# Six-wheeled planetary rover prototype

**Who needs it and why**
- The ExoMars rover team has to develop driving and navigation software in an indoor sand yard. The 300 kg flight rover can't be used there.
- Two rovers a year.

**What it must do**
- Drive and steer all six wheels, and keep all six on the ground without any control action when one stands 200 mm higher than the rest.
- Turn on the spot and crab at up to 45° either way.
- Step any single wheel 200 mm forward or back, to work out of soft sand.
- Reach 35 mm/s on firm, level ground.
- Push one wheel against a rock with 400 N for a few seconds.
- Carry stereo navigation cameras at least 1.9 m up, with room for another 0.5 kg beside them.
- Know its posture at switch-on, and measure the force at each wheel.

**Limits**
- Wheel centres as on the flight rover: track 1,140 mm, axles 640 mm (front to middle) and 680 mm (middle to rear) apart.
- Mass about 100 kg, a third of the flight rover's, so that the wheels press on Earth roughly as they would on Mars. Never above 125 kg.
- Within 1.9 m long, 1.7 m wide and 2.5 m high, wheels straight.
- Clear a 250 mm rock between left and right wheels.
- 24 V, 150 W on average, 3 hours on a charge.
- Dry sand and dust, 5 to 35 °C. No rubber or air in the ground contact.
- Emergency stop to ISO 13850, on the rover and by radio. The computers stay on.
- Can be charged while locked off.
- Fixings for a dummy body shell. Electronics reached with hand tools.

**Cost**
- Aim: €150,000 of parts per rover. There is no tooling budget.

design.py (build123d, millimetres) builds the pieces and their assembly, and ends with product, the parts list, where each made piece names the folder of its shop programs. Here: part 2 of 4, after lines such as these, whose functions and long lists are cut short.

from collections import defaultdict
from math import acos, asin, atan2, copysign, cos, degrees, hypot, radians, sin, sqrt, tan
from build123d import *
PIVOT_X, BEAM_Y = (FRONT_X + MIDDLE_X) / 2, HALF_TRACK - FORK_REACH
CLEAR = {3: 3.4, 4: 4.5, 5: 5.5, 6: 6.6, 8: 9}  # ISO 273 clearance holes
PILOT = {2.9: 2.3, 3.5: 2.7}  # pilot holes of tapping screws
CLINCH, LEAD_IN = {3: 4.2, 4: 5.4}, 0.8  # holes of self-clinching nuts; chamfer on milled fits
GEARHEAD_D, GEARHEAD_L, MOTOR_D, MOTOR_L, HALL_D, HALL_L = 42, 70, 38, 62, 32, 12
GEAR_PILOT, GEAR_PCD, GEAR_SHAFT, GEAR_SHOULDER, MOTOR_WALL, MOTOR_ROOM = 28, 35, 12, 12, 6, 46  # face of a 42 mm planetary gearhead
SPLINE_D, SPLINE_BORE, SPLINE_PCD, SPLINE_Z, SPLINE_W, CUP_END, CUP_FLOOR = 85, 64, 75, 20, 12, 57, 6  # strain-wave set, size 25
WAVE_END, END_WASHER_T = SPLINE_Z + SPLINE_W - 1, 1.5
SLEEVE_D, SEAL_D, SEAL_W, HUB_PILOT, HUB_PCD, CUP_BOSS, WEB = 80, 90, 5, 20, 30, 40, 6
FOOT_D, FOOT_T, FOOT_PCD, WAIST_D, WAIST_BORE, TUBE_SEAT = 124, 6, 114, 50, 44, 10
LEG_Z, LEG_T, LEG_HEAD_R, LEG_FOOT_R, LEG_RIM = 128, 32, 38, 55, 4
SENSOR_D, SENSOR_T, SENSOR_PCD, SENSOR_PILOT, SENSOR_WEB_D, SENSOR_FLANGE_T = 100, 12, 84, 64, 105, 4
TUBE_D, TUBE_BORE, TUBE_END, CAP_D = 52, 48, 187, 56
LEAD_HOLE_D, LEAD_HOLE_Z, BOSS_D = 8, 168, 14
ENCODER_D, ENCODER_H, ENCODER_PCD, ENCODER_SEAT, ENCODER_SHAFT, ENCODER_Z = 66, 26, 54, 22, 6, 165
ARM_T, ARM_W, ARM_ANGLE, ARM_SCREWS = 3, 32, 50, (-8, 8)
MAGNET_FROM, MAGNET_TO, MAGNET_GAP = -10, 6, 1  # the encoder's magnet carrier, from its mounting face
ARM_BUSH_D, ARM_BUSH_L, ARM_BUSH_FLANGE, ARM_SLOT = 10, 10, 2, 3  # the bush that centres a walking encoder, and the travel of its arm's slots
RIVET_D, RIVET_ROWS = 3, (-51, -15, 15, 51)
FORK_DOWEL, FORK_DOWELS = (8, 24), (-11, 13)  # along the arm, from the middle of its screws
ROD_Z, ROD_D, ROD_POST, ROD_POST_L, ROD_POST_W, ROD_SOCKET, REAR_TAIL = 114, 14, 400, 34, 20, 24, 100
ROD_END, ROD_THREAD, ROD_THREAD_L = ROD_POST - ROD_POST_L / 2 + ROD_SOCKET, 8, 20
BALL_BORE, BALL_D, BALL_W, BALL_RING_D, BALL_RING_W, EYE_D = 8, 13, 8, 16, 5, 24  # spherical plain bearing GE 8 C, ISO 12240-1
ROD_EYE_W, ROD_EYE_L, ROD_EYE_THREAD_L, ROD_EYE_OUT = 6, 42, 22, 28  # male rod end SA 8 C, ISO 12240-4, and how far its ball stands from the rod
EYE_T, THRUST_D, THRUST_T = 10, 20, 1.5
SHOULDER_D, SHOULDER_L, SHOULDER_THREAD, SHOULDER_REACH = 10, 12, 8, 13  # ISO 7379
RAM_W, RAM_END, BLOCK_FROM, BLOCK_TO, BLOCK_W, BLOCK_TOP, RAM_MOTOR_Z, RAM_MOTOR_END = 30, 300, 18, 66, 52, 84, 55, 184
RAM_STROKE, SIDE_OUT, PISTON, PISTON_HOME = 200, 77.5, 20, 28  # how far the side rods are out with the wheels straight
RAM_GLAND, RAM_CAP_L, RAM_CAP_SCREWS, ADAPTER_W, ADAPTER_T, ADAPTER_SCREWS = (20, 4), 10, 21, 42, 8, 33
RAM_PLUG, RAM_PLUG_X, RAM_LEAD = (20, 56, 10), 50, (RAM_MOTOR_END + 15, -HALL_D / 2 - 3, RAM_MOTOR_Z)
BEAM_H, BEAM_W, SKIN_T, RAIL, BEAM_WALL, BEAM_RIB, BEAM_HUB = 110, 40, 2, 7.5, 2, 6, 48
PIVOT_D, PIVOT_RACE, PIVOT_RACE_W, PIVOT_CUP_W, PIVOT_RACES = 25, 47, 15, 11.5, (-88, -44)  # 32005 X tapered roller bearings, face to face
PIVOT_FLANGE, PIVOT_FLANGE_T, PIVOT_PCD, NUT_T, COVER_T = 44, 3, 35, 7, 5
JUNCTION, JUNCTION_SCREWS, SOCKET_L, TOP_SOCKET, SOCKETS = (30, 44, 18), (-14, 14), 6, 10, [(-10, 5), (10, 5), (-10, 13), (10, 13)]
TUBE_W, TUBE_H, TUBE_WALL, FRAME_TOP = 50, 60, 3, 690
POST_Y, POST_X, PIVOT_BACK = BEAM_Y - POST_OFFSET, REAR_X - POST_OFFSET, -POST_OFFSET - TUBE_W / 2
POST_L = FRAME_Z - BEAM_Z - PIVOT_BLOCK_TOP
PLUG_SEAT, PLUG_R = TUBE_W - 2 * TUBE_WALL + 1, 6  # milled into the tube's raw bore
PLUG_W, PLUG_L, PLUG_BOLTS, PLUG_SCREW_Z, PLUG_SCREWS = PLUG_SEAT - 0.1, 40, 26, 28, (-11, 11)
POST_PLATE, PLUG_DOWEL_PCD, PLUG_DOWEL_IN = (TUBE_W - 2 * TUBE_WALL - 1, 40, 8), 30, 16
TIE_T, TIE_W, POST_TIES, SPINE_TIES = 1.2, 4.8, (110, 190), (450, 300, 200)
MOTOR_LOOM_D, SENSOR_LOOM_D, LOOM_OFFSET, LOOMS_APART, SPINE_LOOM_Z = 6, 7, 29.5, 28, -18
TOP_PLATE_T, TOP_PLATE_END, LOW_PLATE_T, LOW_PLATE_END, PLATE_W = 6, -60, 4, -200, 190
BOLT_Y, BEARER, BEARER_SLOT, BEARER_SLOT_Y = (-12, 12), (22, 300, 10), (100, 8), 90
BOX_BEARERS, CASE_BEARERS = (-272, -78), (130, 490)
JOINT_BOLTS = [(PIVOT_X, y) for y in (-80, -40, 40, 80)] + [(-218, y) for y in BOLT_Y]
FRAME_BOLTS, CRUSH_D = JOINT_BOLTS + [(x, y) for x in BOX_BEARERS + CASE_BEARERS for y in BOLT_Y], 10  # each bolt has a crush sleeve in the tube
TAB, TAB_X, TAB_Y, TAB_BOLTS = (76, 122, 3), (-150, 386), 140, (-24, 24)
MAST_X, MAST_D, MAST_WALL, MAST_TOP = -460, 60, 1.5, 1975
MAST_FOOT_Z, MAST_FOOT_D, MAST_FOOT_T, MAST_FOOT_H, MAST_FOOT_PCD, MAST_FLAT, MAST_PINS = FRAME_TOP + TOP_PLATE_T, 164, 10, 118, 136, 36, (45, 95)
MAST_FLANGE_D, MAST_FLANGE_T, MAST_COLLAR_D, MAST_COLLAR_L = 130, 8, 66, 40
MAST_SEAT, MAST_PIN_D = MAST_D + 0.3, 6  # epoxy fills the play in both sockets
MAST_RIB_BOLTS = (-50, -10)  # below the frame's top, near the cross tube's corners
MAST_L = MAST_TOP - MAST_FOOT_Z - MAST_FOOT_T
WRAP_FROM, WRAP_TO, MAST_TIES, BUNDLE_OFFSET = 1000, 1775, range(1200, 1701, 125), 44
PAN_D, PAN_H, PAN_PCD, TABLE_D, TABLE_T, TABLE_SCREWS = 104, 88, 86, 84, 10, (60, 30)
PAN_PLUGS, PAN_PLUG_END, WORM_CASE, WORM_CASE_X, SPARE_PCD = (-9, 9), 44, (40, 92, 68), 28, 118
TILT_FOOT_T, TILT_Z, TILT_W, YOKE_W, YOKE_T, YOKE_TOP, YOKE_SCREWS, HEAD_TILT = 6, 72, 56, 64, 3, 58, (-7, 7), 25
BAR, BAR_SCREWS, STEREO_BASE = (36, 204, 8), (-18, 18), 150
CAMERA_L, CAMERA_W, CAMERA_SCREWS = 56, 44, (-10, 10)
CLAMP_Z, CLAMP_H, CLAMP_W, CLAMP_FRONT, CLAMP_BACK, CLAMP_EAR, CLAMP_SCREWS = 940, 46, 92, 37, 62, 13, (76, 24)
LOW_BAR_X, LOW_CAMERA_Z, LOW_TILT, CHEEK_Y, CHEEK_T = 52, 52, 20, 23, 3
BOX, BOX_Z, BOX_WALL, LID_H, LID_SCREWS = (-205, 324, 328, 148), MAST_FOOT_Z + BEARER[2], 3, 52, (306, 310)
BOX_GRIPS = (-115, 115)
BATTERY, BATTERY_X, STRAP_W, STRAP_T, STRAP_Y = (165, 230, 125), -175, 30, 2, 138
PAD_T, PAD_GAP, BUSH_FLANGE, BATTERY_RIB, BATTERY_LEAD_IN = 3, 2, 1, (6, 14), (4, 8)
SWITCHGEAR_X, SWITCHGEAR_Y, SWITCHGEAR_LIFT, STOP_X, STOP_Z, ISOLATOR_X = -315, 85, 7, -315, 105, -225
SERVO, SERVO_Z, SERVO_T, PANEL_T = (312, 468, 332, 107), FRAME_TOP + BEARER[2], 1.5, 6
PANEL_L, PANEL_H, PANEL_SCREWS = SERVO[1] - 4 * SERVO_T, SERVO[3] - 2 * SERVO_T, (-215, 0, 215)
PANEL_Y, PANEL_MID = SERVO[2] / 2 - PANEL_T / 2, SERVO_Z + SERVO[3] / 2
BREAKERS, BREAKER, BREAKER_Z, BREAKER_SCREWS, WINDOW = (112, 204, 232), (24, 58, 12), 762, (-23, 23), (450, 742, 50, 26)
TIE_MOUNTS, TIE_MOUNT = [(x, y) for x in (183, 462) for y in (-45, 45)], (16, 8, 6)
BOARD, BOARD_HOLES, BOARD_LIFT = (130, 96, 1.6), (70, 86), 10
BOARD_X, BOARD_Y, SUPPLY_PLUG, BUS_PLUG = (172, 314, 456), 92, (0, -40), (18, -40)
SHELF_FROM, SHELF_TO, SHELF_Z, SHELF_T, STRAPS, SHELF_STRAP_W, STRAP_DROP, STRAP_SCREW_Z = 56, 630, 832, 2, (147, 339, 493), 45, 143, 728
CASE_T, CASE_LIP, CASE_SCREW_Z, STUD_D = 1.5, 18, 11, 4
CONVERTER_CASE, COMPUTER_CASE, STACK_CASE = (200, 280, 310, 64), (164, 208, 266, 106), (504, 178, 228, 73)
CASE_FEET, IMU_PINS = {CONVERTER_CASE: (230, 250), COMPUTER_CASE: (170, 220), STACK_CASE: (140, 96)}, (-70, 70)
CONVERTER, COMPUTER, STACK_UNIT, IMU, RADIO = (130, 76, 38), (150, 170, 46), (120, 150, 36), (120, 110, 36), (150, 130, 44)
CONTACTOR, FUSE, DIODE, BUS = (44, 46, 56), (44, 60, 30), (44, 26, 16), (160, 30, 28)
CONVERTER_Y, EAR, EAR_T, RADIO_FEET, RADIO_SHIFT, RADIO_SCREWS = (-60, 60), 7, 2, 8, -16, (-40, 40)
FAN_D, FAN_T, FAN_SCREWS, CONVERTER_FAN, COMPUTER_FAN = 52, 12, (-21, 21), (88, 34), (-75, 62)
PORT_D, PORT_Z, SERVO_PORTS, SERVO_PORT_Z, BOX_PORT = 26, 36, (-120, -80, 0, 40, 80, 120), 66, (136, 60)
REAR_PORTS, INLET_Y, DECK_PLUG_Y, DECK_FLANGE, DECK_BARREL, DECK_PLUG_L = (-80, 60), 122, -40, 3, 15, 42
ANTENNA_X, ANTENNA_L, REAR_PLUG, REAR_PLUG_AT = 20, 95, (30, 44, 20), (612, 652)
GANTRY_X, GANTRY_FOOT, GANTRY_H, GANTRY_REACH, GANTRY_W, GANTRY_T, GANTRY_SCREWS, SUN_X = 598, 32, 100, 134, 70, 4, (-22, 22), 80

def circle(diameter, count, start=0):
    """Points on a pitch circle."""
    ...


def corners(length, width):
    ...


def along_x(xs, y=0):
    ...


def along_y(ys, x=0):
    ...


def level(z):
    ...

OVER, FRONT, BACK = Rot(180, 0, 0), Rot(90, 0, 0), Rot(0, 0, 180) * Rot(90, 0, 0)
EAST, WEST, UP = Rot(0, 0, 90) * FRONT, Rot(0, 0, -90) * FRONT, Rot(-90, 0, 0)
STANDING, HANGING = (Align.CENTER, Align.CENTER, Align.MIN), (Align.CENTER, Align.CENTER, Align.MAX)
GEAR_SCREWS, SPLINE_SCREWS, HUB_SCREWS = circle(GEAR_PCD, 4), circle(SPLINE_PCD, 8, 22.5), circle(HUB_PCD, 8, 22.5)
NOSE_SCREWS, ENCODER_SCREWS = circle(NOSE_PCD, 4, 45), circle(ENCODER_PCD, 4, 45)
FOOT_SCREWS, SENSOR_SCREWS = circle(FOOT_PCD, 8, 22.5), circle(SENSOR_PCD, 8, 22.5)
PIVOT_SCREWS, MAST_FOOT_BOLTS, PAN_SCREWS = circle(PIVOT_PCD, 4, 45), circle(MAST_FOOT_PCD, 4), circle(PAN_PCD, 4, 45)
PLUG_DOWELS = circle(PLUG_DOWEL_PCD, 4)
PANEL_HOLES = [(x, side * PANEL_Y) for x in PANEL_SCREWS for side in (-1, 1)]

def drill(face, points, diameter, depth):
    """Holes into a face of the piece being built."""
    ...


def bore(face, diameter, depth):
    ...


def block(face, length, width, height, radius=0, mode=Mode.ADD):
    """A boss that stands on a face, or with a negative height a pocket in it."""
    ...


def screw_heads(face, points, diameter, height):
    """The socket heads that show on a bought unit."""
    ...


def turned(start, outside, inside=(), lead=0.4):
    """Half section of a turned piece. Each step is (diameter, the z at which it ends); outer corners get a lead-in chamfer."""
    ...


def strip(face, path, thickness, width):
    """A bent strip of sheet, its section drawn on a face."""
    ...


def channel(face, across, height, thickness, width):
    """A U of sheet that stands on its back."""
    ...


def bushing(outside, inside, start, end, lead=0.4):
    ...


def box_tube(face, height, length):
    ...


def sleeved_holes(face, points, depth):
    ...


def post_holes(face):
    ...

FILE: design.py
def make_cross_tube():
    """The mitred ends let a key reach the screws of the posts."""
    end = POST_Y + TUBE_W / 2
    with BuildPart() as piece:
        box_tube(Pos(0, end) * FRONT, TUBE_H, 2 * end)
        for side in (-1, 1):
            split(bisect_by=Plane((0, side * end, -TUBE_H / 2), z_dir=(0, side, 1)), keep=Keep.BOTTOM)
            post_holes(Pos(0, side * POST_Y, -TUBE_H / 2) * OVER)
            sleeved_holes(Pos(TUBE_W / 2, side * TAB_Y) * EAST, along_x(TAB_BOLTS), TUBE_W)
        sleeved_holes(level(TUBE_H / 2), [(0, y) for x, y in FRAME_BOLTS if x == PIVOT_X], TUBE_H)
        sleeved_holes(Pos(TUBE_W / 2, 0, TUBE_H / 2) * EAST, along_y(MAST_RIB_BOLTS), TUBE_W)
    return piece.part


SPINE_FROM, SPINE_TO = PIVOT_X + TUBE_W / 2, POST_X + TUBE_W / 2


def make_spine():
    with BuildPart() as piece:
        box_tube(Pos(SPINE_FROM, 0) * EAST, TUBE_H, SPINE_TO - SPINE_FROM)
        split(bisect_by=Plane((SPINE_TO, 0, -TUBE_H / 2), z_dir=(1, 0, 1)), keep=Keep.BOTTOM)
        post_holes(Pos(POST_X, 0, -TUBE_H / 2) * OVER)
        sleeved_holes(level(TUBE_H / 2), [p for p in FRAME_BOLTS if p[0] != PIVOT_X], TUBE_H)
        for x in TAB_X:
            sleeved_holes(Pos(x, -TUBE_W / 2) * FRONT, along_x(TAB_BOLTS), TUBE_W)
        bore(Pos(ANTENNA_X, 0, -TUBE_H / 2) * OVER, 4, TUBE_WALL)
    return piece.part


def make_post():
    with BuildPart() as piece:
        box_tube(level(0), TUBE_W, POST_L)
        for end in (OVER, level(POST_L)):
            block(end, PLUG_SEAT, PLUG_SEAT, -PLUG_L - 0.5, PLUG_R - 0.5)
        for z in (PLUG_SCREW_Z, POST_L - PLUG_SCREW_Z):
            drill(Pos(0, -TUBE_W / 2, z) * FRONT, along_x(PLUG_SCREWS), CLEAR[6], TUBE_W)
    return piece.part


def make_post_plug():
    """Four dowels key it to the frame's tube. A stalled rear wheel's 367 N m puts 6.1 kN on each, or 255 MPa on the tube's wall, which bears 380."""
    with BuildPart() as piece:
        block(level(-PLUG_L), PLUG_W, PLUG_W, PLUG_L, PLUG_R)
        chamfer(piece.edges().group_by(Axis.Z)[0], LEAD_IN)
        drill(level(0), corners(PLUG_BOLTS, PLUG_BOLTS), 6, 18)
        drill(level(0), PLUG_DOWELS, FORK_DOWEL[0], PLUG_DOWEL_IN + 1)
        drill(Pos(0, -PLUG_W / 2, -PLUG_SCREW_Z) * FRONT, along_x(PLUG_SCREWS), CLEAR[6], PLUG_W)
    return piece.part


def make_post_plate():
    """Spreads the pull of a post's screws to the tube's side walls."""
    with BuildPart() as piece:
        block(level(0), *POST_PLATE, 3)
        drill(level(POST_PLATE[2]), corners(PLUG_BOLTS, PLUG_BOLTS), CLEAR[6], POST_PLATE[2])
        with BuildSketch():  # notches pass the dowels
            with PolarLocations(PLUG_DOWEL_PCD, len(PLUG_DOWELS)):
                SlotCenterToCenter(PLUG_DOWEL_PCD, CLEAR[FORK_DOWEL[0]])
        extrude(amount=POST_PLATE[2], mode=Mode.SUBTRACT)
    return piece.part


def make_top_plate():
    """Joins spine and cross tube, and carries the mast."""
    with BuildPart() as piece:
        with BuildSketch():
            half = [(MAST_X, MAST_FOOT_D / 2), (PIVOT_X - TUBE_W / 2, PLATE_W / 2), (SPINE_FROM, PLATE_W / 2), (LOW_PLATE_END, TUBE_W / 2), (TOP_PLATE_END, TUBE_W / 2)]
            Polygon(*[(x, -y) for x, y in half], *half[::-1], align=None)
            with Locations((MAST_X, 0)):
                Circle(MAST_FOOT_D / 2)
        extrude(amount=TOP_PLATE_T)
        drill(level(TOP_PLATE_T), [p for p in FRAME_BOLTS if p[0] < TOP_PLATE_END], CLEAR[6], TOP_PLATE_T)
        drill(Pos(MAST_X, 0, TOP_PLATE_T), MAST_FOOT_BOLTS, CLEAR[6], TOP_PLATE_T)
    return piece.part


def make_bottom_plate():
    with BuildPart() as piece:
        with BuildSketch() as plan:
            half = [(PIVOT_X - TUBE_W / 2, PLATE_W / 2), (SPINE_FROM, PLATE_W / 2), (LOW_PLATE_END, TUBE_W / 2)]
            Polygon(*[(x, -y) for x, y in half], *half[::-1], align=None)
            fillet(plan.vertices(), 4)
        extrude(amount=LOW_PLATE_T)
        drill(level(LOW_PLATE_T), JOINT_BOLTS + along_y(BOLT_Y, BOX_BEARERS[0]), CLEAR[6], LOW_PLATE_T)
    return piece.part


def make_mast_rib():
    """Carries the mast's foot; its root is bolted through the cross tube."""
    tip, root, depth = -MAST_FOOT_D / 2 + 4, PIVOT_X - TUBE_W / 2 - MAST_X, TUBE_H - 1
    with BuildPart() as piece:
        with BuildSketch() as side:
            Polygon((tip, 0), (tip, -10), (root - 38, -36), (root - 22, -depth), (root, -depth), (root, 0), align=None)
            fillet(side.vertices().sort_by(Axis.X)[2], 12)
        extrude(amount=12, both=True)
        drill(UP, along_x((-MAST_FOOT_PCD / 2, MAST_FOOT_PCD / 2)), 6, 16)
        drill(Pos(root, 0) * EAST, along_x(MAST_RIB_BOLTS), 6, 19)
    return piece.part


def make_hanging_tab():
    """Takes the mock body when one is fitted."""
    width, height, thickness = TAB
    top = TUBE_H / 2 - 5
    with BuildPart() as piece:
        block(Pos(0, top - height / 2), width, height, thickness, 2)
        drill(level(thickness), [(x, y) for x in TAB_BOLTS for y in (0, top - height + 12, top - height + 42)], CLEAR[6], thickness)
    return piece.part


def make_bearer():
    with BuildPart() as piece:
        block(level(0), *BEARER, 3)
        drill(level(BEARER[2]), along_y(BOLT_Y), CLEAR[6], BEARER[2])
        with BuildSketch():
            with Locations(along_y((-BEARER_SLOT_Y, BEARER_SLOT_Y))):
                SlotOverall(*BEARER_SLOT, rotation=90)
        extrude(amount=BEARER[2], mode=Mode.SUBTRACT)
    return piece.part


# ---------------------------------------------------------------- mast and head

def make_mast_foot():
    """The mast is bonded into it over the whole depth; two coiled pins clock the tube while the epoxy cures, and back it up."""
    with BuildPart() as piece:
        with BuildSketch(Plane.XZ):
            rim, seat = MAST_FOOT_D / 2, MAST_SEAT / 2
            Polygon((seat - 5, 0), (rim - 1, 0), (rim, 1), (rim, MAST_FOOT_T + 4), (44, MAST_FOOT_H), (seat + 1, MAST_FOOT_H), (seat, MAST_FOOT_H - 1), (seat, MAST_FOOT_T), (seat - 5, MAST_FOOT_T), align=None)
        revolve(axis=Axis.Z)
        with BuildSketch(mode=Mode.PRIVATE) as bay:  # four bays leave four ribs
            far = MAST_FOOT_D
            Polygon((MAST_FLAT, 8 - MAST_FLAT), (far, 8 - far), (far, far - 8), (MAST_FLAT, MAST_FLAT - 8), align=None)
            fillet(bay.vertices(), 14)
        with BuildSketch(Plane.XY.offset(MAST_FOOT_T)):
            with PolarLocations(0, 4):
                add(bay.sketch)
        extrude(amount=MAST_FOOT_H, mode=Mode.SUBTRACT)
        drill(level(MAST_FOOT_T), MAST_FOOT_BOLTS, CLEAR[6], MAST_FOOT_T)
        drill(Pos(-MAST_FLAT, 0) * WEST, along_y(MAST_PINS), MAST_PIN_D, 2 * MAST_FLAT)
    return piece.part


def make_mast():
    with BuildPart() as piece:
        revolve(turned(0, [(MAST_D, MAST_L)], [(MAST_D - 2 * MAST_WALL, MAST_L)], 0), Axis.Z)
        drill(Pos(-MAST_D / 2, 0) * WEST, along_y([*(z - MAST_FOOT_T for z in MAST_PINS), MAST_L - MAST_COLLAR_L / 2]), MAST_PIN_D, MAST_D)
    return piece.part


def make_mast_flange():
    """Its collar is bonded and pinned over the mast's end."""
    with BuildPart() as piece:
        revolve(turned(-MAST_COLLAR_L, [(MAST_COLLAR_D, 0), (MAST_FLANGE_D, MAST_FLANGE_T)], [(MAST_SEAT, 0), (MAST_D - 8, MAST_FLANGE_T)], 0.8), Axis.Z)
        drill(level(MAST_FLANGE_T), PAN_SCREWS + circle(SPARE_PCD, 4), CLEAR[5], MAST_FLANGE_T)
        bore(Pos(-MAST_COLLAR_D / 2, 0, -MAST_COLLAR_L / 2) * WEST, MAST_PIN_D, MAST_COLLAR_D)
    return piece.part


def make_head_yoke():
    with BuildPart() as piece:
        channel(level(YOKE_TOP) * OVER * EAST, YOKE_W + 2 * YOKE_T, YOKE_TOP + 12, YOKE_T, BAR[0])
        drill(Pos(0, -YOKE_W) * FRONT, along_x(YOKE_SCREWS), CLEAR[4], 2 * YOKE_W)
        drill(level(YOKE_TOP), along_y(BAR_SCREWS), CLEAR[4], YOKE_T)
    return piece.part


def make_camera_bar():
    with BuildPart() as piece:
        block(level(0), *BAR, 4)
        drill(level(BAR[2]), along_y(BAR_SCREWS) + corners(2 * CAMERA_SCREWS[1], STEREO_BASE), CLEAR[4], BAR[2])
    return piece.part


def make_camera_cheek():
    """Holds a camera of the lower pair; it has holes for the left and the right side."""
    with BuildPart() as piece:
        strip(Pos(0, -10) * EAST, [CHEEK_Y + 10 - CHEEK_T - 4, (90, 4), LOW_CAMERA_Z + 14 - CHEEK_T - 4], CHEEK_T, BAR[0])
        drill(level(CHEEK_T), along_x(CAMERA_SCREWS), CLEAR[4], CHEEK_T)
        for side in (-1, 1):
            drill(Pos(0, CHEEK_Y, LOW_CAMERA_Z) * BACK * Rot(0, 0, side * LOW_TILT), along_x(CAMERA_SCREWS), CLEAR[4], CHEEK_T)
    return piece.part


def make_clamp_block():
    with BuildPart() as piece:
        block(Pos((CLAMP_BACK + 1) / 2, 0), CLAMP_BACK - 1, CLAMP_W, CLAMP_H, 3)
        bore(level(CLAMP_H), MAST_D, CLAMP_H)
        drill(Pos(1, 0, CLAMP_H / 2) * WEST, corners(*CLAMP_SCREWS), 6, 17)
        drill(level(CLAMP_H), along_y(BAR_SCREWS, LOW_BAR_X), 4, 12)
    return piece.part


def make_clamp_cap():
    with BuildPart() as piece:
        with BuildSketch() as plan:
            Circle(CLAMP_FRONT)
            Rectangle(2 * CLAMP_EAR, CLAMP_W)
            fillet([v for v in plan.vertices() if 1 < abs(v.Y) < CLAMP_FRONT], 7)
            split(bisect_by=Plane.YZ.offset(-1), keep=Keep.BOTTOM)
            Circle(MAST_D / 2, mode=Mode.SUBTRACT)
        extrude(amount=CLAMP_H)
        face = Pos(-CLAMP_FRONT, 0, CLAMP_H / 2) * WEST
        drill(face, corners(*CLAMP_SCREWS), 11, CLAMP_FRONT - CLAMP_EAR + 1)
        drill(face, corners(*CLAMP_SCREWS), CLEAR[6], CLAMP_FRONT)
    return piece.part


# ---------------------------------------------------------------- deck

def ears(size, x=0, y=0):
    """The two fixing holes of a flanged module."""
    return along_x((x - size[0] / 2 - EAR, x + size[0] / 2 + EAR), y)


SWITCHGEAR = [("Contactor", CONTACTOR, SWITCHGEAR_Y), ("Main fuse", FUSE, 0), ("Charge diode", DIODE, -SWITCHGEAR_Y)]


def make_battery_box():
    middle, length, width, height = BOX
    with BuildPart() as piece:
        block(level(0), length, width, height, 9)
        block(level(height - 10), length + 6, width + 6, 10, 12)
        for y in BOX_GRIPS:  # finger grips under the front rim
            block(Pos(-length / 2, y, height - 12) * WEST, 60, 24, 12, 3)
            block(Pos(-length / 2 - 12, y, height - 22) * WEST, 52, 20, -12)
        block(level(height), length - 2 * BOX_WALL, width - 2 * BOX_WALL, BOX_WALL - height, 6)
        with Locations(corners(*LID_SCREWS)):
            Cylinder(7.5, height, align=STANDING)
        drill(level(height), corners(*LID_SCREWS), PILOT[3.5], 14)
        floor = Pos(-middle, 0, BOX_WALL)
        drill(floor, [(x, y) for x in BOX_BEARERS for y in BOLT_Y] + along_y((-STRAP_Y, STRAP_Y), BATTERY_X), CRUSH_D + 0.4, BOX_WALL)
        (thick, high), (ease, slope) = BATTERY_RIB, BATTERY_LEAD_IN
        with BuildSketch(Plane.XZ, mode=Mode.PRIVATE) as rib:  # chamfered ribs lead the battery to its seat
            Polygon((0, 0), (thick, 0), (thick, high), (ease, high), (0, high - slope), align=None)
        for k in range(4):
            for shift in (-50, 50):
                extrude(floor * Pos(BATTERY_X, 0) * Rot(0, 0, 90 * k) * Pos(BATTERY[k % 2] / 2 + 0.5, shift) * rib.sketch, 25, both=True)
        for _, size, y in SWITCHGEAR:
            block(floor * Pos(SWITCHGEAR_X, y), size[0] + 4 * EAR - 2, 20, SWITCHGEAR_LIFT, 3)
            drill(floor * level(SWITCHGEAR_LIFT), ears(size, SWITCHGEAR_X, y), PILOT[3.5], SWITCHGEAR_LIFT + BOX_WALL)
        drill(Pos(length / 2, 0) * EAST, [BOX_PORT], PORT_D, BOX_WALL)
        bore(Pos(STOP_X - middle, width / 2, STOP_Z) * BACK, 22.3, BOX_WALL)  # IEC 60947 panel hole
        bore(Pos(ISOLATOR_X - middle, width / 2, STOP_Z) * BACK, PORT_D + 0.3, BOX_WALL)
    return piece.part


def make_battery_lid():
    _, length, width, _ = BOX
    with BuildPart() as piece:
        block(level(0), length + 6, width + 6, BOX_WALL, 12)
        block(level(0), length - 22, width - 22, LID_H, 16)
        fillet(piece.edges().group_by(Axis.Z)[-1], 3)
        block(OVER, length - 22 - 2 * BOX_WALL, width - 22 - 2 * BOX_WALL, BOX_WALL - LID_H, 13)
        drill(level(BOX_WALL), corners(*LID_SCREWS), 3.9, BOX_WALL)
    return piece.part


def make_battery_strap():
    width, height = BATTERY[1] + 1, BATTERY[2] + PAD_GAP
    foot, fold = STRAP_Y + 10 - width / 2 - 2 * STRAP_T, STRAP_T
    half = [foot, (90, fold), height - 3 * STRAP_T, (-90, fold)]
    with BuildPart() as piece:
        strip(Pos(0, -STRAP_Y - 10) * EAST, [*half, width - 2 * fold, *half[::-1]], STRAP_T, STRAP_W)
        drill(level(STRAP_T), along_y((-STRAP_Y, STRAP_Y)), CLEAR[6], STRAP_T)
    return piece.part


def make_servo_board():
    """Three motor channels and the sensor inputs of one leg."""
    with BuildPart() as piece:
        block(level(0), *BOARD)
        drill(level(BOARD[2]), corners(*BOARD_HOLES), 3.2, BOARD[2])
    return piece.part


def make_window():
    with BuildPart() as piece:
        block(level(0), WINDOW[2] - 0.4, WINDOW[3] - 0.4, 2, 3.5)
    return piece.part


BOARDS = {(k, side): (x, side * BOARD_Y) for k, x in enumerate(BOARD_X) for side in (-1, 1)}
STANDOFFS = [(x + dx, y + dy) for x, y in BOARDS.values() for dx, dy in corners(*BOARD_HOLES)]


def make_servo_tray():
    middle, length, width, height = SERVO
    with BuildPart() as piece:
        channel(FRONT, length, height - SERVO_T, SERVO_T, width)
        floor = Pos(-middle, 0, SERVO_T)
        drill(floor, [(x, y) for x in CASE_BEARERS for y in BOLT_Y], CLEAR[6], SERVO_T)
        drill(floor, STANDOFFS, 4.2, SERVO_T)
        drill(level(SERVO_T), ears(BUS), PILOT[3.5], SERVO_T)
        drill(level(SERVO_T), PANEL_HOLES, CLEAR[3], SERVO_T)
        drill(Pos(-length / 2, 0, SERVO_PORT_Z) * WEST, along_x(-y for y in (*SERVO_PORTS, DECK_PLUG_Y)), PORT_D, SERVO_T)
        drill(Pos(length / 2, 0, SERVO_PORT_Z) * EAST, along_x((*REAR_PORTS, INLET_Y)), PORT_D, SERVO_T)
    return piece.part


def make_far_panel():
    """Stands on the tray's edge, with its outer face at z = 0."""
    with BuildPart() as piece:
        side_panel(-1)
    return piece.part


def side_panel(hand):
    block(level(-PANEL_T), PANEL_L, PANEL_H, PANEL_T)
    block(Pos(0, 10, -PANEL_T) * OVER, PANEL_L - 24, 60, -2.5, 7)
    for side in (-1, 1):
        block(Pos(0, side * (PANEL_H / 2 - 14)), PANEL_L, 3, -1)
        drill(Pos(0, side * PANEL_H / 2, -PANEL_T / 2) * Rot(-90 * side, 0, 0), along_x(PANEL_SCREWS), 3, 9)
    drill(level(0), [(hand * (x - SERVO[0]), STRAP_SCREW_Z - PANEL_MID) for x in STRAPS], 4, PANEL_T)


def make_near_panel():
    with BuildPart() as piece:
        side_panel(1)
        face = Pos(-SERVO[0], -PANEL_MID)
        for x in BREAKERS:
            drill(face * Pos(x, BREAKER_Z), along_y(BREAKER_SCREWS), 3, PANEL_T)
            bore(face * Pos(x, BREAKER_Z), 12, PANEL_T)
        drill(Pos(-SERVO[0], 0), TIE_MOUNTS, CLEAR[3], PANEL_T)
        block(face * Pos(*WINDOW[:2]), *WINDOW[2:], -2, 3.5)
        block(face * Pos(*WINDOW[:2]), WINDOW[2] - 8, WINDOW[3] - 8, -PANEL_T, 3.5)
    return piece.part


def make_servo_lid():
    with BuildPart() as piece:
        block(level(0), SERVO[1], SERVO[2], SERVO_T, 2)
        drill(level(SERVO_T), PANEL_HOLES, CLEAR[3], SERVO_T)
    return piece.part


GANTRY_BOLTS = along_y(GANTRY_SCREWS, GANTRY_X + GANTRY_FOOT - 10)


def case_feet(case, x=0):
    """The four screws that hold a case's tray on what is under it."""
    return [(x + dx, dy) for dx, dy in corners(*CASE_FEET[case])]


SHELF_NUTS = [p for case in (CONVERTER_CASE, STACK_CASE) for p in case_feet(case, case[0])]
COVER_NUTS = {CONVERTER_CASE: case_feet(COMPUTER_CASE, COMPUTER_CASE[0] - CONVERTER_CASE[0]), COMPUTER_CASE: [], STACK_CASE: case_feet(STACK_CASE)}


def make_shelf():
    """Stands over the servo case on six straps that are folded down from it. With their screws out and its plugs pulled, the whole deck lifts off."""
    across = SERVO[2] + 2 * SHELF_T
    with BuildPart() as piece:
        block(Pos((SHELF_FROM + SHELF_TO) / 2, 0, -SHELF_T), SHELF_TO - SHELF_FROM, GANTRY_W, SHELF_T, 4)
        for end, width in ((STRAPS[-1] + 35, across - 6 * SHELF_T), (GANTRY_X + 6, STACK_CASE[2] + 4)):
            block(Pos((SHELF_FROM + end) / 2, 0, -SHELF_T), end - SHELF_FROM, width, SHELF_T, 4)
        for middle, _, width, _ in (CONVERTER_CASE, STACK_CASE):  # windows under the cases
            block(Pos(middle, 0), 110, width - 50, -SHELF_T, 10)
        for x in STRAPS:
            channel(Pos(x, 0) * OVER * EAST, across, STRAP_DROP, SHELF_T, SHELF_STRAP_W)
        drill(Pos(0, -across / 2, STRAP_SCREW_Z - SHELF_Z) * FRONT, along_x(STRAPS), CLEAR[4], across)
        drill(level(0), SHELF_NUTS, CLINCH[4], SHELF_T)
        drill(level(0), GANTRY_BOLTS, CLEAR[4], SHELF_T)
    return piece.part


def case_screws(case):
    return along_x((20 - case[1] / 2, case[1] / 2 - 20), CASE_SCREW_Z)


def case_tray(case, studs, ports=(WEST, EAST)):
    """Floor and both ends of a case, with studs for what it holds and a lip on each side for the cover's screws."""
    _, length, width, height = case
    channel(FRONT, length, height - CASE_T, CASE_T, width - 8 * CASE_T)
    channel(EAST, width - 2 * CASE_T, CASE_LIP, CASE_T, length - 8 * CASE_T)
    drill(Pos(0, -width / 2) * FRONT, case_screws(case), CLINCH[3], width)
    for face in ports:
        bore(level(PORT_Z) * face * level(length / 2), PORT_D, CASE_T)
    drill(level(CASE_T), studs, STUD_D, CASE_T)
    drill(level(CASE_T), case_feet(case), CLEAR[4], CASE_T)


def case_cover(case):
    _, length, width, height = case
    channel(level(height) * OVER * EAST, width, height - CASE_T, CASE_T, length)
    drill(Pos(0, -width / 2) * FRONT, case_screws(case), CLEAR[3], width)
    for p in COVER_NUTS[case]:
        bore(Pos(*p, height), CLINCH[4], CASE_T)


def fan_holes(face):
    bore(face, FAN_D - 18, CASE_T)
    drill(face, along_x(FAN_SCREWS), PILOT[2.9], CASE_T)


CONVERTER_FAN_SEAT = Pos(CONVERTER_FAN[0], -CONVERTER_CASE[2] / 2, CONVERTER_FAN[1]) * FRONT
COMPUTER_FAN_SEAT = Pos(-COMPUTER_CASE[1] / 2, *COMPUTER_FAN) * WEST

def make_converter_tray():
    with BuildPart() as piece:
        case_tray(CONVERTER_CASE, [p for y in CONVERTER_Y for p in ears(CONVERTER, 0, y)])
    return piece.part


def make_converter_cover():
    with BuildPart() as piece:
        case_cover(CONVERTER_CASE)
        fan_holes(CONVERTER_FAN_SEAT)
    return piece.part


def make_computer_tray():
    with BuildPart() as piece:
        case_tray(COMPUTER_CASE, ears(COMPUTER))
        fan_holes(COMPUTER_FAN_SEAT)
    return piece.part


def make_computer_cover():
    with BuildPart() as piece:
        case_cover(COMPUTER_CASE)
    return piece.part


def make_stack_tray():
    with BuildPart() as piece:
        case_tray(STACK_CASE, ears(STACK_UNIT), [WEST])
    return piece.part


def make_stack_cover():
    with BuildPart() as piece:
        case_cover(STACK_CASE)
        drill(level(STACK_CASE[3]), along_x(IMU_PINS), STUD_D, CASE_T)
    return piece.part


def make_rear_gantry():
    fold = GANTRY_T + 5
    with BuildPart() as piece:
        strip(Pos(GANTRY_FOOT, 0) * BACK, [GANTRY_FOOT - fold, (90, 5), GANTRY_H - 2 * fold, (90, 5), GANTRY_REACH - fold], GANTRY_T, GANTRY_W)
        drill(Pos(-GANTRY_X, 0, GANTRY_T), GANTRY_BOLTS, CLEAR[4], GANTRY_T)
        drill(Pos(SUN_X, 0, GANTRY_H), along_x(CAMERA_SCREWS), CLEAR[4], GANTRY_T)
        bore(Pos(SUN_X, 0, GANTRY_H), 7, GANTRY_T)
    return piece.part


# ---------------------------------------------------------------- bought units

def make_gearhead():
    with BuildPart() as piece:
        revolve(turned(-GEARHEAD_L, [(GEARHEAD_D, 0), (GEAR_PILOT - 0.04, 2)], [(0, -15), (GEAR_SHAFT + 0.04, 2)]), Axis.Z)
        drill(level(0), GEAR_SCREWS, 4, 10)
    return piece.part


def make_gearhead_shaft():
    with BuildPart() as piece:
        revolve(turned(-15, [(GEAR_SHAFT, 2.5), (GEAR_SHAFT + 3, GEAR_SHOULDER), (GEAR_SHAFT - 0.02, WAVE_END - 1)]), Axis.Z)
        block(Pos(GEAR_SHAFT / 2, 0, GEAR_SHOULDER + 2), 3, 4, 14)  # DIN 6885 key, 4 wide
        bore(level(WAVE_END - 1), 4, 11)
    return piece.part


def make_motor():
    return bushing(MOTOR_D, 0, -GEARHEAD_L - MOTOR_L, -GEARHEAD_L)


MOTOR_END = GEARHEAD_L + MOTOR_L + HALL_L


def make_hall_encoder():
    return bushing(HALL_D, 0, -MOTOR_END, HALL_L - MOTOR_END, 1)


def make_wave_generator():
    """Slides onto the keyed shaft by hand; an end screw holds it against the shaft's shoulder."""
    with BuildPart() as piece:
        revolve(turned(GEAR_SHOULDER, [(26, SPLINE_Z + 1), (SPLINE_BORE - 1.8, WAVE_END)], [(GEAR_SHAFT, WAVE_END)]), Axis.Z)
        block(Pos(GEAR_SHAFT / 2, 0, WAVE_END), 3.6, 4, -WAVE_END)
    return piece.part


def make_flexspline():
    with BuildPart() as piece:
        with BuildSketch(Plane.XZ):
            outer, inner, boss, floor = SPLINE_BORE / 2 - 0.1, SPLINE_BORE / 2 - 0.8, CUP_BOSS / 2 - 0.02, CUP_END - 2
            Polygon((inner, SPLINE_Z + 1), (outer, SPLINE_Z + 1), (outer, floor), (boss, floor), (boss, CUP_END), (10, CUP_END), (10, CUP_END - CUP_FLOOR),
                    (boss, CUP_END - CUP_FLOOR), (boss, floor - 0.7), (inner, floor - 0.7), align=None)
        revolve(axis=Axis.Z)
        drill(level(CUP_END), HUB_SCREWS, CLEAR[6], CUP_FLOOR)
    return piece.part


def make_circular_spline():
    with BuildPart() as piece:
        revolve(turned(SPLINE_Z, [(SPLINE_D - 0.04, SPLINE_Z + SPLINE_W)], [(SPLINE_BORE, SPLINE_Z + SPLINE_W)]), Axis.Z)
        drill(level(SPLINE_Z + SPLINE_W), SPLINE_SCREWS, CLEAR[4], SPLINE_W)
    return piece.part


def lip_seal(shaft, seat, width, face):
    """Its lip is drawn free, a fifth of its thickness into what it runs on."""
    rim, lip, foot = seat / 2 + 0.1, shaft / 2 - 0.25, face - width
    with BuildPart() as piece:
        with BuildSketch(Plane.XZ):
            Polygon((lip + 1, foot), (rim, foot), (rim, face), (rim - 1.4, face), (rim - 1.4, foot + 1.4), (lip + 2, foot + 1.4), (lip + 1.25, face - 0.5), (lip, face - 1), align=None)
        revolve(axis=Axis.Z)
    return piece.part


def raceway(z, play=0):
    """A point on the cup's track of a pivot bearing; z runs from the cup's back."""
    return PIVOT_RACE / 2 - 4.4 + z * tan(radians(16)) - play, z


def make_pivot_cone():
    """The inner race with its rollers."""
    inside = PIVOT_D / 2
    with BuildPart() as piece:
        with BuildSketch(Plane.XZ):
            Polygon((inside, 0), (inside + 3.5, 0), raceway(1, 0.03), raceway(PIVOT_CUP_W, 0.03), (inside + 6, PIVOT_RACE_W), (inside, PIVOT_RACE_W), align=None)
        revolve(axis=Axis.Z)
    return piece.part


def make_pivot_cup():
    with BuildPart() as piece:
        with BuildSketch(Plane.XZ):
            Polygon(raceway(0), (PIVOT_RACE / 2, 0), (PIVOT_RACE / 2, PIVOT_CUP_W), raceway(PIVOT_CUP_W), align=None)
        revolve(axis=Axis.Z)
    return piece.part


def make_force_sensor():
    """The load cell's measuring side, which is screwed to the leg alone. It stands clear of housing and motor tube, so all load passes the gauged web round it."""
    base = LEG_Z - SENSOR_T
    with BuildPart() as piece:
        outside = [(SENSOR_D, base + 1.5), (SENSOR_WEB_D, base + SENSOR_FLANGE_T - 0.5), (SENSOR_D, LEG_Z), (SENSOR_PILOT - 0.05, LEG_Z + 3)]
        revolve(turned(base + 1, outside, [(TUBE_D + 2, LEG_Z + 3)], 0.2), Axis.Z)
        drill(level(LEG_Z), SENSOR_SCREWS, 5, SENSOR_T)
    return piece.part


def make_force_sensor_flange():
    """The load cell's other side, which is screwed to the drive housing alone; its skirt centres it on the housing's foot."""
    base = LEG_Z - SENSOR_T
    with BuildPart() as piece:
        revolve(turned(base - 2, [(FOOT_D + 4, base + SENSOR_FLANGE_T)], [(FOOT_D, base), (SENSOR_WEB_D, base + SENSOR_FLANGE_T)]), Axis.Z)
        drill(level(base + SENSOR_FLANGE_T), FOOT_SCREWS, CLEAR[4], SENSOR_FLANGE_T)
    return piece.part


def make_encoder():
    """It has no bearing: it reads a magnet on the joint's own shaft across an air gap. Its bore is its pilot."""
    with BuildPart() as piece:
        revolve(turned(0, [(ENCODER_D, ENCODER_H)], [(ARM_BUSH_D + 0.08, MAGNET_TO + MAGNET_GAP), (0, ENCODER_H)], 1), Axis.Z)
        block(Pos(6, 0, ENCODER_H), 34, 24, 1.5, 8)
        block(Pos(ENCODER_D / 2 - 2, 0, ENCODER_H / 2) * EAST, 12, 10, 6)  # keyed plug
        drill(level(ENCODER_H), ENCODER_SCREWS, CLEAR[3], ENCODER_H)
        drill(level(ENCODER_H), ENCODER_SCREWS, 6.2, ENCODER_H - ENCODER_SEAT)
    return piece.part


def make_encoder_shaft():
    """The magnet's carrier; it bottoms in the joint's shaft and is bonded there."""
    return bushing(ENCODER_SHAFT - 0.04, 0, MAGNET_FROM, MAGNET_TO)


def make_encoder_bush():
    """Pressed into the encoder arm, it runs on the magnet's carrier with its flange against the leg, and its free end pilots the encoder."""
    start = -ARM_T - ARM_BUSH_FLANGE
    with BuildPart() as piece:
        revolve(turned(start, [(BOSS_D, -ARM_T), (ARM_BUSH_D + 0.04, start + ARM_BUSH_L)], [(ENCODER_SHAFT, start + ARM_BUSH_L)], 0.3), Axis.Z)
    return piece.part


def make_steering_actuator():
    """Tail eye, belt case and square tube of the linear actuator. The tube guides the rod's square piston and keeps it from turning; the plain tail eye keeps the motor upright."""
    nose = Pos(RAM_END - RAM_GLAND[1], 0) * EAST
    with BuildPart() as piece:
        with BuildSketch():
            SlotCenterPoint((BLOCK_FROM / 2, 0), (0, 0), SHOULDER_D + 10)
        extrude(amount=EYE_T / 2, both=True)
        block(Pos(BLOCK_FROM, 0) * EAST, RAM_W, RAM_W, RAM_END - RAM_GLAND[1] - RAM_CAP_L - 0.8 - BLOCK_FROM, 3)
        block(nose * OVER, RAM_W - 1, RAM_W - 1, 2 * RAM_CAP_L, 2.5)  # seam of the end cap
        block(nose * OVER, RAM_W, RAM_W, RAM_CAP_L, 3)
        with Locations(nose):
            Cylinder(RAM_GLAND[0] / 2, RAM_GLAND[1], align=STANDING)
        screw_heads(nose, corners(RAM_CAP_SCREWS, RAM_CAP_SCREWS), 4.4, 1)
        block(Pos(BLOCK_FROM, 0) * EAST, RAM_W + 4, RAM_W + 4, BLOCK_TO - BLOCK_FROM, 3)
        case = Pos(BLOCK_FROM, 0, (BLOCK_TOP + RAM_W / 2) / 2)
        block(case * EAST, BLOCK_W, BLOCK_TOP - RAM_W / 2, BLOCK_TO - BLOCK_FROM, 4)
        screw_heads(case * WEST, corners(BLOCK_W - 10, BLOCK_TOP - RAM_W / 2 - 10), 4.4, 1)
        bore(level(EYE_T / 2), SHOULDER_D, EYE_T)
        bore(Pos(RAM_END, 0) * EAST, ROD_D, RAM_END - PISTON_HOME)
        block(Pos(PISTON_HOME, 0) * WEST, PISTON + 0.1, PISTON + 0.1, -PISTON - RAM_STROKE)
        for face, hand in ((FRONT, 1), (BACK, -1)):  # seam of the belt cover, and the heads of the case's screws
            block(face * Pos(hand * (BLOCK_FROM + 8), BLOCK_TOP / 2, BLOCK_W / 2), 0.8, BLOCK_TOP, -0.5)
            screw_heads(face * level(RAM_W / 2 + 2), along_y((-6, 6), hand * (BLOCK_FROM + 7)), 4.4, 1)
    return piece.part


def make_steering_rod():
    with BuildPart() as piece:
        block(Pos(PISTON_HOME + SIDE_OUT, 0) * EAST, PISTON, PISTON, PISTON)
        revolve(EAST * turned(PISTON_HOME + SIDE_OUT, [(ROD_D - 0.04, ROD_END)]), Axis.X)
        bore(Pos(ROD_END, 0) * EAST, ROD_THREAD, ROD_THREAD_L)
    return piece.part


def make_ball():
    with BuildPart() as piece:
        Sphere(BALL_D / 2)
        Box(BALL_RING_D, BALL_RING_D, BALL_W, mode=Mode.INTERSECT)
        bore(level(BALL_W / 2), BALL_BORE, BALL_W)
    return piece.part


def make_ball_ring():
    with BuildPart() as piece:
        revolve(turned(-BALL_RING_W / 2, [(BALL_RING_D + 0.02, BALL_RING_W / 2)], lead=0.3), Axis.Z)
        Sphere(BALL_D / 2 + 0.02, mode=Mode.SUBTRACT)
    return piece.part


def make_rod_end():
    """Its shank points to -x."""
    with BuildPart() as piece:
        revolve(turned(-ROD_EYE_W / 2, [(EYE_D, ROD_EYE_W / 2)]), Axis.Z)
        revolve(WEST * turned(EYE_D / 2 - 2, [(ROD_THREAD, ROD_EYE_L)], lead=0.6), Axis.X)
        Sphere(BALL_D / 2 + 0.02, mode=Mode.SUBTRACT)
    return piece.part


def ram_motor_part(start, steps):
    with BuildPart() as piece:
        revolve(Pos(0, 0, RAM_MOTOR_Z) * EAST * turned(start, steps, lead=0.8), Axis((0, 0, RAM_MOTOR_Z), (1, 0, 0)))
    return piece.part


def make_steering_adapter():
    with BuildPart() as piece:
        block(Pos(BLOCK_TO, 0, RAM_MOTOR_Z) * EAST, ADAPTER_W, ADAPTER_W, ADAPTER_T, 3)
        screw_heads(Pos(BLOCK_TO + ADAPTER_T, 0, RAM_MOTOR_Z) * EAST, corners(ADAPTER_SCREWS, ADAPTER_SCREWS), 5.5, 3)
        add(ram_motor_part(BLOCK_TO + 4, [(38, BLOCK_TO + 18)]))
    return piece.part


def make_steering_motor():
    return ram_motor_part(BLOCK_TO + 18, [(33, BLOCK_TO + 48), (30, RAM_MOTOR_END)])


def make_steering_motor_encoder():
    with BuildPart() as piece:
        add(ram_motor_part(RAM_MOTOR_END, [(HALL_D, RAM_MOTOR_END + 3), (HALL_D - 5, RAM_MOTOR_END + 6), (HALL_D, RAM_MOTOR_END + 24)]))
        block(Pos(*RAM_LEAD) * BACK, 14, 14, 6, 2)  # the lead's boss
    return piece.part


def plug_pair(width, length, height):
    """A keyed plug in its socket, with the latch on top."""
    with BuildPart() as piece:
        block(Pos(0, length / 4), width, length / 2, height, 1)
        block(Pos(0, -length / 4), width - 3, length / 2, height - 1.5)
        block(level(height - 2), width / 3, length / 3, 3.5)
    return piece.part


def shoulder_screw(d, length, thread, reach):
    head, height, key = {8: (13, 5.5, 4), 10: (16, 7, 5)}[d]
    with BuildPart() as piece:
        revolve(turned(-reach, [(thread, 0), (d - 0.03, length), (head, length + height)], lead=0.1), Axis.Z)
        socket(length + height, key, height - 2.5)
    return piece.part


def make_lock_nut():
    with BuildPart() as piece:
        revolve(turned(0, [(32, 1), (38, NUT_T)], [(PIVOT_D, NUT_T)], 0), Axis.Z)
        with PolarLocations(19, 4):
            Box(4, 5, 2 * NUT_T, mode=Mode.SUBTRACT)
    return piece.part


def make_junction():
    with BuildPart() as piece:
        block(level(0), *JUNCTION, 2)
        with Locations([FRONT * Pos(*p) for p in SOCKETS]):  # keyed sockets on both ends
            Cylinder(3.5, JUNCTION[1] + 2 * SOCKET_L)
        with Locations(along_x((-TOP_SOCKET, TOP_SOCKET))):
            Cylinder(3.5, JUNCTION[2] + SOCKET_L, align=STANDING)
        drill(level(JUNCTION[2]), along_y(JUNCTION_SCREWS), CLEAR[3], JUNCTION[2])
    return piece.part


def make_pan_drive():
    with BuildPart() as piece:
        revolve(turned(0, [(PAN_D - 6, 8), (PAN_D, PAN_H - 8), (PAN_D - 10, PAN_H)], [(0, PAN_H - 30), (30.06, PAN_H)], 1.5), Axis.Z)
        block(Pos(WORM_CASE_X, 0), *WORM_CASE, 6)
        screw_heads(Pos(WORM_CASE_X + WORM_CASE[0] / 2, 0, WORM_CASE[2] / 2) * EAST, corners(WORM_CASE[1] - 20, WORM_CASE[2] - 14), 5.5, 2)
        block(Pos(PAN_D / 2 - 6, 0, 30) * EAST, 36, 26, 22, 4)
        with Locations([Pos(PAN_D / 2, y, 30) * EAST for y in PAN_PLUGS]):
            Cylinder(7, PAN_PLUG_END, align=STANDING)
        drill(OVER, PAN_SCREWS, 5, 12)
    return piece.part


def make_pan_table():
    with BuildPart() as piece:
        revolve(turned(PAN_H - 30, [(30, PAN_H + 1), (TABLE_D, PAN_H + TABLE_T)]), Axis.Z)
        drill(level(PAN_H + TABLE_T), corners(*TABLE_SCREWS), 4, 8)
    return piece.part


def make_tilt_drive():
    with BuildPart() as piece:
        block(level(0), TABLE_SCREWS[0] + 12, TILT_W, TILT_FOOT_T, 12)
        with BuildSketch(Plane.XZ):
            Rectangle(48, TILT_Z, align=(Align.CENTER, Align.MIN))
            with Locations((0, TILT_Z)):
                Circle(24)
        extrude(amount=TILT_W / 2, both=True)
        bore(Pos(0, -TILT_W / 2, TILT_Z) * FRONT, 24.06, TILT_W)
        drill(level(TILT_FOOT_T), corners(*TABLE_SCREWS), CLEAR[4], TILT_FOOT_T)
    return piece.part


def make_tilt_shaft():
    with BuildPart() as piece:
        revolve(FRONT * turned(-YOKE_W / 2, [(30, -TILT_W / 2 - 0.1), (24, TILT_W / 2 + 0.1), (30, YOKE_W / 2)]), Axis.Y)
        for face in (FRONT, BACK):
            drill(face * level(YOKE_W / 2), along_x(YOKE_SCREWS), 4, 10)
    return piece.part


def make_camera():
    """Looks along -x, and stands on its mounting face."""
    with BuildPart() as piece:
        block(Pos(-CAMERA_L / 2, 0, CAMERA_W / 2) * EAST, CAMERA_W, CAMERA_W, CAMERA_L, 4)
        lens = turned(0, [(28, 6), (33, 18), (30, 22), (35, 40)], [(0, 36), (27, 40)], 0.6)  # C-mount lens
        revolve(Pos(1 - CAMERA_L / 2, 0, CAMERA_W / 2) * WEST * lens, Axis((0, 0, CAMERA_W / 2), (1, 0, 0)))
        block(Pos(CAMERA_L / 2, 0, CAMERA_W / 2) * EAST, 14, 14, 18, 3)
        drill(OVER, along_x(CAMERA_SCREWS), 4, 9)
    return piece.part


def module(size):
    """A bought unit in a case with two fixing ears."""
    with BuildPart() as piece:
        block(level(0), *size, 3)
        block(level(0), size[0] + 4 * EAR - 2, 20, EAR_T, 3)
        drill(level(EAR_T), ears(size), CLEAR[4], EAR_T)
    return piece.part


def make_battery():
    with BuildPart() as piece:
        block(level(0), *BATTERY)
        fillet(piece.edges().group_by(Axis.Z)[-1], 3)
    return piece.part


def make_battery_pad():
    """Drawn free; the strap squeezes it by a third."""
    with BuildPart() as piece:
        block(level(BATTERY[2] + PAD_GAP - PAD_T), STRAP_W, BATTERY[1] - 20, PAD_T)
    return piece.part


def make_floor_bush():
    """Takes a bolt's preload past the plastic floor."""
    with BuildPart() as piece:
        revolve(turned(-BOX_WALL, [(CRUSH_D, 0), (16, BUSH_FLANGE)], [(6.4, BUSH_FLANGE)], 0.2), Axis.Z)
    return piece.part


def make_mast_wrap():
    return bushing(MAST_D + 3, MAST_D + 0.1, WRAP_FROM, WRAP_TO)


def cable_tie(*rounds):
    """A band drawn tight round circles (x, y, radius), which are listed anticlockwise."""
    with BuildPart() as piece:
        for grow, mode in ((TIE_T, Mode.ADD), (0, Mode.SUBTRACT)):
            runs = []
            for (x, y, r), (u, v, s) in zip(rounds, rounds[1:] + rounds[:1]):
                out = Vector(1, 0).rotate(Axis.Z, degrees(atan2(v - y, u - x) - acos((r - s) / hypot(u - x, v - y))))
                runs.append(Edge.make_line(Vector(x, y) + out * (r + grow), Vector(u, v) + out * (s + grow)))
            turns = [Edge.make_tangent_arc(a @ 1, a % 1, b @ 0) for a, b in zip(runs, runs[1:] + runs[:1])]
            extrude(Face(Wire(runs + turns)), TIE_W / 2, both=True, mode=mode)
    return piece.part


def tube_tie(height, *looms):
    """Round a tube of the frame, and the looms that lie at these heights on both its sides."""
    x, y = TUBE_W / 2 - 0.7, height / 2 - 0.7
    half = [(x, -y, 1), *((LOOM_OFFSET, at, LOOM_OFFSET - TUBE_W / 2 - 0.5) for at in looms), (x, y, 1)]
    return cable_tie(*half, *[(-x, y, r) for x, y, r in half[::-1]])


def make_beam_tie():
    a, b, d, c = corners(BEAM_H - 1.4, BEAM_W - 1.4)
    return cable_tie(*[(*p, 1) for p in (a, d, c, b)])


def make_mast_tie():
    band = cable_tie((0, 0, MAST_D / 2 + 1.5), (BUNDLE_OFFSET, 0, 10.5))
    with BuildPart() as piece:
        add(band)
        block(Pos(-MAST_D / 2 - 2, 0) * WEST, TIE_T, TIE_W, 25)  # its tail
    return piece.part


def make_radio():
    with BuildPart() as piece:
        block(level(RADIO_FEET), *RADIO, 8)
        fillet(piece.edges().group_by(Axis.Z)[-1], 3)
        with Locations(along_y(RADIO_SCREWS)):
            Cylinder(9, RADIO_FEET, align=STANDING)
        drill(level(RADIO_FEET + RADIO[2]), along_y(RADIO_SCREWS), 8, RADIO[2] + RADIO_FEET - 5)
        drill(level(5), along_y(RADIO_SCREWS), CLEAR[4], 5)
    return piece.part


def make_inertial_unit():
    """Its base plate has four screws, near the cover's supported edges, and holes for two locating pins."""
    with BuildPart() as piece:
        block(level(0), *IMU, 3)
        block(level(0), *(side + 2 * EAR for side in CASE_FEET[STACK_CASE]), EAR_T, 3)
        drill(level(EAR_T), case_feet(STACK_CASE), CLEAR[4], EAR_T)
        drill(level(EAR_T), along_x(IMU_PINS), STUD_D + 0.05, EAR_T)
        drill(level(IMU[2]), along_y(RADIO_SCREWS, RADIO_SHIFT), 4, 9)
    return piece.part


def make_sun_sensor():
    with BuildPart() as piece:
        revolve(turned(0, [(38, 14), (24, 40)], lead=1.5), Axis.Z)
        drill(OVER, along_x(CAMERA_SCREWS), 4, 9)
    return piece.part


def make_breaker():
    with BuildPart() as piece:
        block(level(0), *BREAKER, 5)
        revolve(turned(BREAKER[2] - 1, [(13, BREAKER[2] + 2), (6, BREAKER[2] + 6)]), Axis.Z)
        drill(level(BREAKER[2]), along_y(BREAKER_SCREWS), CLEAR[3], BREAKER[2])
    return piece.part


def make_fan():
    with BuildPart() as piece:
        revolve(turned(0, [(FAN_D, FAN_T)], lead=1.5), Axis.Z)
        drill(level(FAN_T), circle(24, 8, 22.5), 7, FAN_T)
        drill(level(FAN_T), along_x(FAN_SCREWS), CLEAR[3], FAN_T)
    return piece.part


def make_stop_button():
    with BuildPart() as piece:
        revolve(turned(-35, [(22, 0), (30, 8), (20, 16), (40, 28)], lead=2), Axis.Z)
    return piece.part


def make_isolator():
    with BuildPart() as piece:
        revolve(turned(-35, [(PORT_D, 0), (44, 6), (30, 12)], lead=1.5), Axis.Z)
        block(level(10), 40, 9, 16, 3)
    return piece.part


def make_deck_socket():
    with BuildPart() as piece:
        revolve(turned(-16, [(PORT_D, 0), (34, DECK_FLANGE), (PORT_D, DECK_BARREL)]), Axis.Z)
    return piece.part


def make_deck_plug():
    with BuildPart() as piece:
        revolve(turned(DECK_FLANGE, [(32, DECK_BARREL + 5), (24, DECK_PLUG_L)], [(PORT_D, DECK_BARREL + 2), (0, DECK_PLUG_L)]), Axis.Z)
    return piece.part


def make_antenna():
    with BuildPart() as piece:
        revolve(turned(-6, [(4, 0), (14, 12), (10, ANTENNA_L)], lead=0), Axis.Z)
        fillet(piece.edges().sort_by(Axis.Z)[-1], 4)
    return piece.part


def make_tie_mount():
    length, width, height = TIE_MOUNT
    with BuildPart() as piece:
        block(level(0), *TIE_MOUNT, 1)
        bore(level(height), 3, height)
        drill(Pos(0, -width / 2, height / 2) * FRONT, along_x((-length / 3, length / 3)), 2.8, width)
    return piece.part


def make_grommet(hole=PORT_D, wall=CASE_T):
    with BuildPart() as piece:
        revolve(turned(-wall - 2, [(hole + 1, -wall), (hole, 0), (hole + 4, 2)], [(hole - 3, 2)], 0.2), Axis.Z)
    return piece.part


def make_supply_inlet():
    with BuildPart() as piece:
        revolve(turned(-16, [(PORT_D, 0), (38, 10), (46, 40)], lead=1.5), Axis.Z)
    return piece.part


def socket(top, across, depth):
    with BuildSketch(Plane.XY.offset(top)) as key:
        RegularPolygon(across / 2, 6, major_radius=False)
    extrude(key.sketch, -depth, mode=Mode.SUBTRACT)


def cap_screw(d, length):
    head, key = {3: (5.5, 2.5), 4: (7, 3), 5: (8.5, 4), 6: (10, 5)}[d]
    with BuildPart() as piece:
        revolve(turned(-length, [(d, 0), (head, d)], lead=0), Axis.Z)
        socket(d, key, 0.55 * d)
    return piece.part


def button_screw(d, length):
    head, height, key = {2.9: (5.5, 2.4, 2), 3: (5.7, 1.65, 2), 3.5: (6.6, 2.9, 2.5), 4: (7.6, 2.2, 2.5), 6: (10.5, 3.3, 4), 8: (14, 4.4, 5)}[d]
    with BuildPart() as piece:
        revolve(turned(-length, [(d, 0), (head, height)], lead=0), Axis.Z)
        chamfer(piece.edges().sort_by(Axis.Z)[-1], 0.35 * d)
        socket(height, key, 0.6 * height)
    return piece.part


def set_screw(d, length):
    with BuildPart() as piece:
        revolve(turned(0, [(d - 1, 0.5), (d, length)], lead=0.2), Axis.Z)
        socket(length, d / 2, d / 2)
    return piece.part


def nut(d):
    across, height, collar = {3: (5.5, 2.4, 1.6), 4: (7, 3.2, 1.8), 6: (10, 5.2, 1.8), 8: (13, 4, 0), 22: (28, 5, 0), PORT_D: (32, 5, 0)}[d]
    with BuildPart() as piece:
        with BuildSketch():
            RegularPolygon(across / 2, 6, major_radius=False)
            Circle(d / 2, mode=Mode.SUBTRACT)
        extrude(amount=height)
        if collar:  # it holds the nylon insert
            revolve(turned(height, [(0.9 * across, height + collar)], [(d, height + collar)], 0), Axis.Z)
    return piece.part


def dowel(d, length):
    return bushing(d + 0.01, 0, 0, length)


def spring_pin(d, length):
    """Coiled; drawn as fitted, a little into its drilled hole."""
    return bushing(d + 0.06, d / 2, 0, length)


def clinch_nut(d):
    body, height = {3: (6.3, 1.5), 4: (7.9, 2)}[d]
    with BuildPart() as piece:
        revolve(turned(-0.9, [(CLINCH[d], 0), (body, height)], [(d, height)], 0), Axis.Z)
    return piece.part


def rivet(grip):
    with BuildPart() as piece:
        with BuildSketch(Plane.XZ):
            head = [(RIVET_D / 2, 0), (2.63, 0), (2.05, 0.95), (1.1, 1.6), (0, 1.8)]
            Polygon(*[(r, -grip - z) for r, z in head[::-1]], *head, align=None)
        revolve(axis=Axis.Z)
    return piece.part


# ---------------------------------------------------------------- where each copy goes, and in what order

places, bodies = defaultdict(list), defaultdict(list, frame=[])
order, joins, joints, stops, loops, couples, drives, wheels, cables = ([] for _ in range(9))


def point(at, x=0, y=0, z=0):
    return [round(v, 3) for v in (at * Pos(x, y, z)).position]


def axis(at, x=0, y=0, z=1):
    return [round(v, 6) for v in (at * Pos(x, y, z)).position - at.position]


def fit(steps, items, way, travel):
    """One step of assembly: (piece, body, place) items come in along the z of way. Gives the names of the copies."""
    names = []
    for piece, body, at in items:
        places[piece].append(at)
        names.append(latest(piece))
        bodies[body].append(names[-1])
    steps.append({"put": names, "from": axis(way), "travel": travel})
    return names


def latest(piece):
    return f"{piece}-{len(places[piece])}"


def put(steps, piece, body, at, way=None, travel=60):
    return fit(steps, [(piece, body, at)], at if way is None else way, travel)[0]


def fasten(steps, piece, body, face, points, travel=40):
    return fit(steps, [(piece, body, face * Pos(*p)) for p in points], face, travel)


def bolt(steps, screw, face, points, grip, nut="Nut M6", body="frame"):
    fasten(steps, screw, body, face, points, grip + 20)
    fit(steps, [(nut, body, face * Pos(*p, -grip) * OVER) for p in points], face * OVER, 20)


def tie(piece, around, seats, body="frame"):
    names = fit([], [(piece, body, seat) for seat in seats], seats[0], 0)
    order.append({"put": names, "in_place": "tied"})
    joins.extend([name, around, "tie"] for name in names)


def dowels(steps, size, body, host, face, points, depth):
    """Dowels that stand so deep in a face of host; m6 in H7 may be loose, so they go in with retaining compound."""
    names = fasten(steps, "Dowel {}x{}".format(*size), body, face * level(-depth), points)
    joins.extend([name, host, "glue"] for name in names)
    return names


def bring(steps, name, group, way, travel):
    steps += [{"group": name, "steps": group}, {"put": ["@" + name], "from": axis(way), "travel": travel}]


def hinge(name, on, moves, at, **more):
    joints.append({"name": name, "type": "hinge", "on": on, "moves": moves, "at": point(at), "axis": axis(at), **more})


def bearing(steps, kind, shaft, housing, at, way=None):
    return fit(steps, [(kind + " inner race", shaft, at), (kind + " outer race", housing, at)], at if way is None else way, 80)


def magnet(steps, moving, shaft, at):
    joins.append([put(steps, "Encoder shaft", moving, at), shaft, "glue"])


def encoder(steps, fixed, at, screw, points):
    put(steps, "Encoder", fixed, at, travel=30)
    fasten(steps, screw, fixed, at * level(ENCODER_SEAT), points, 55)
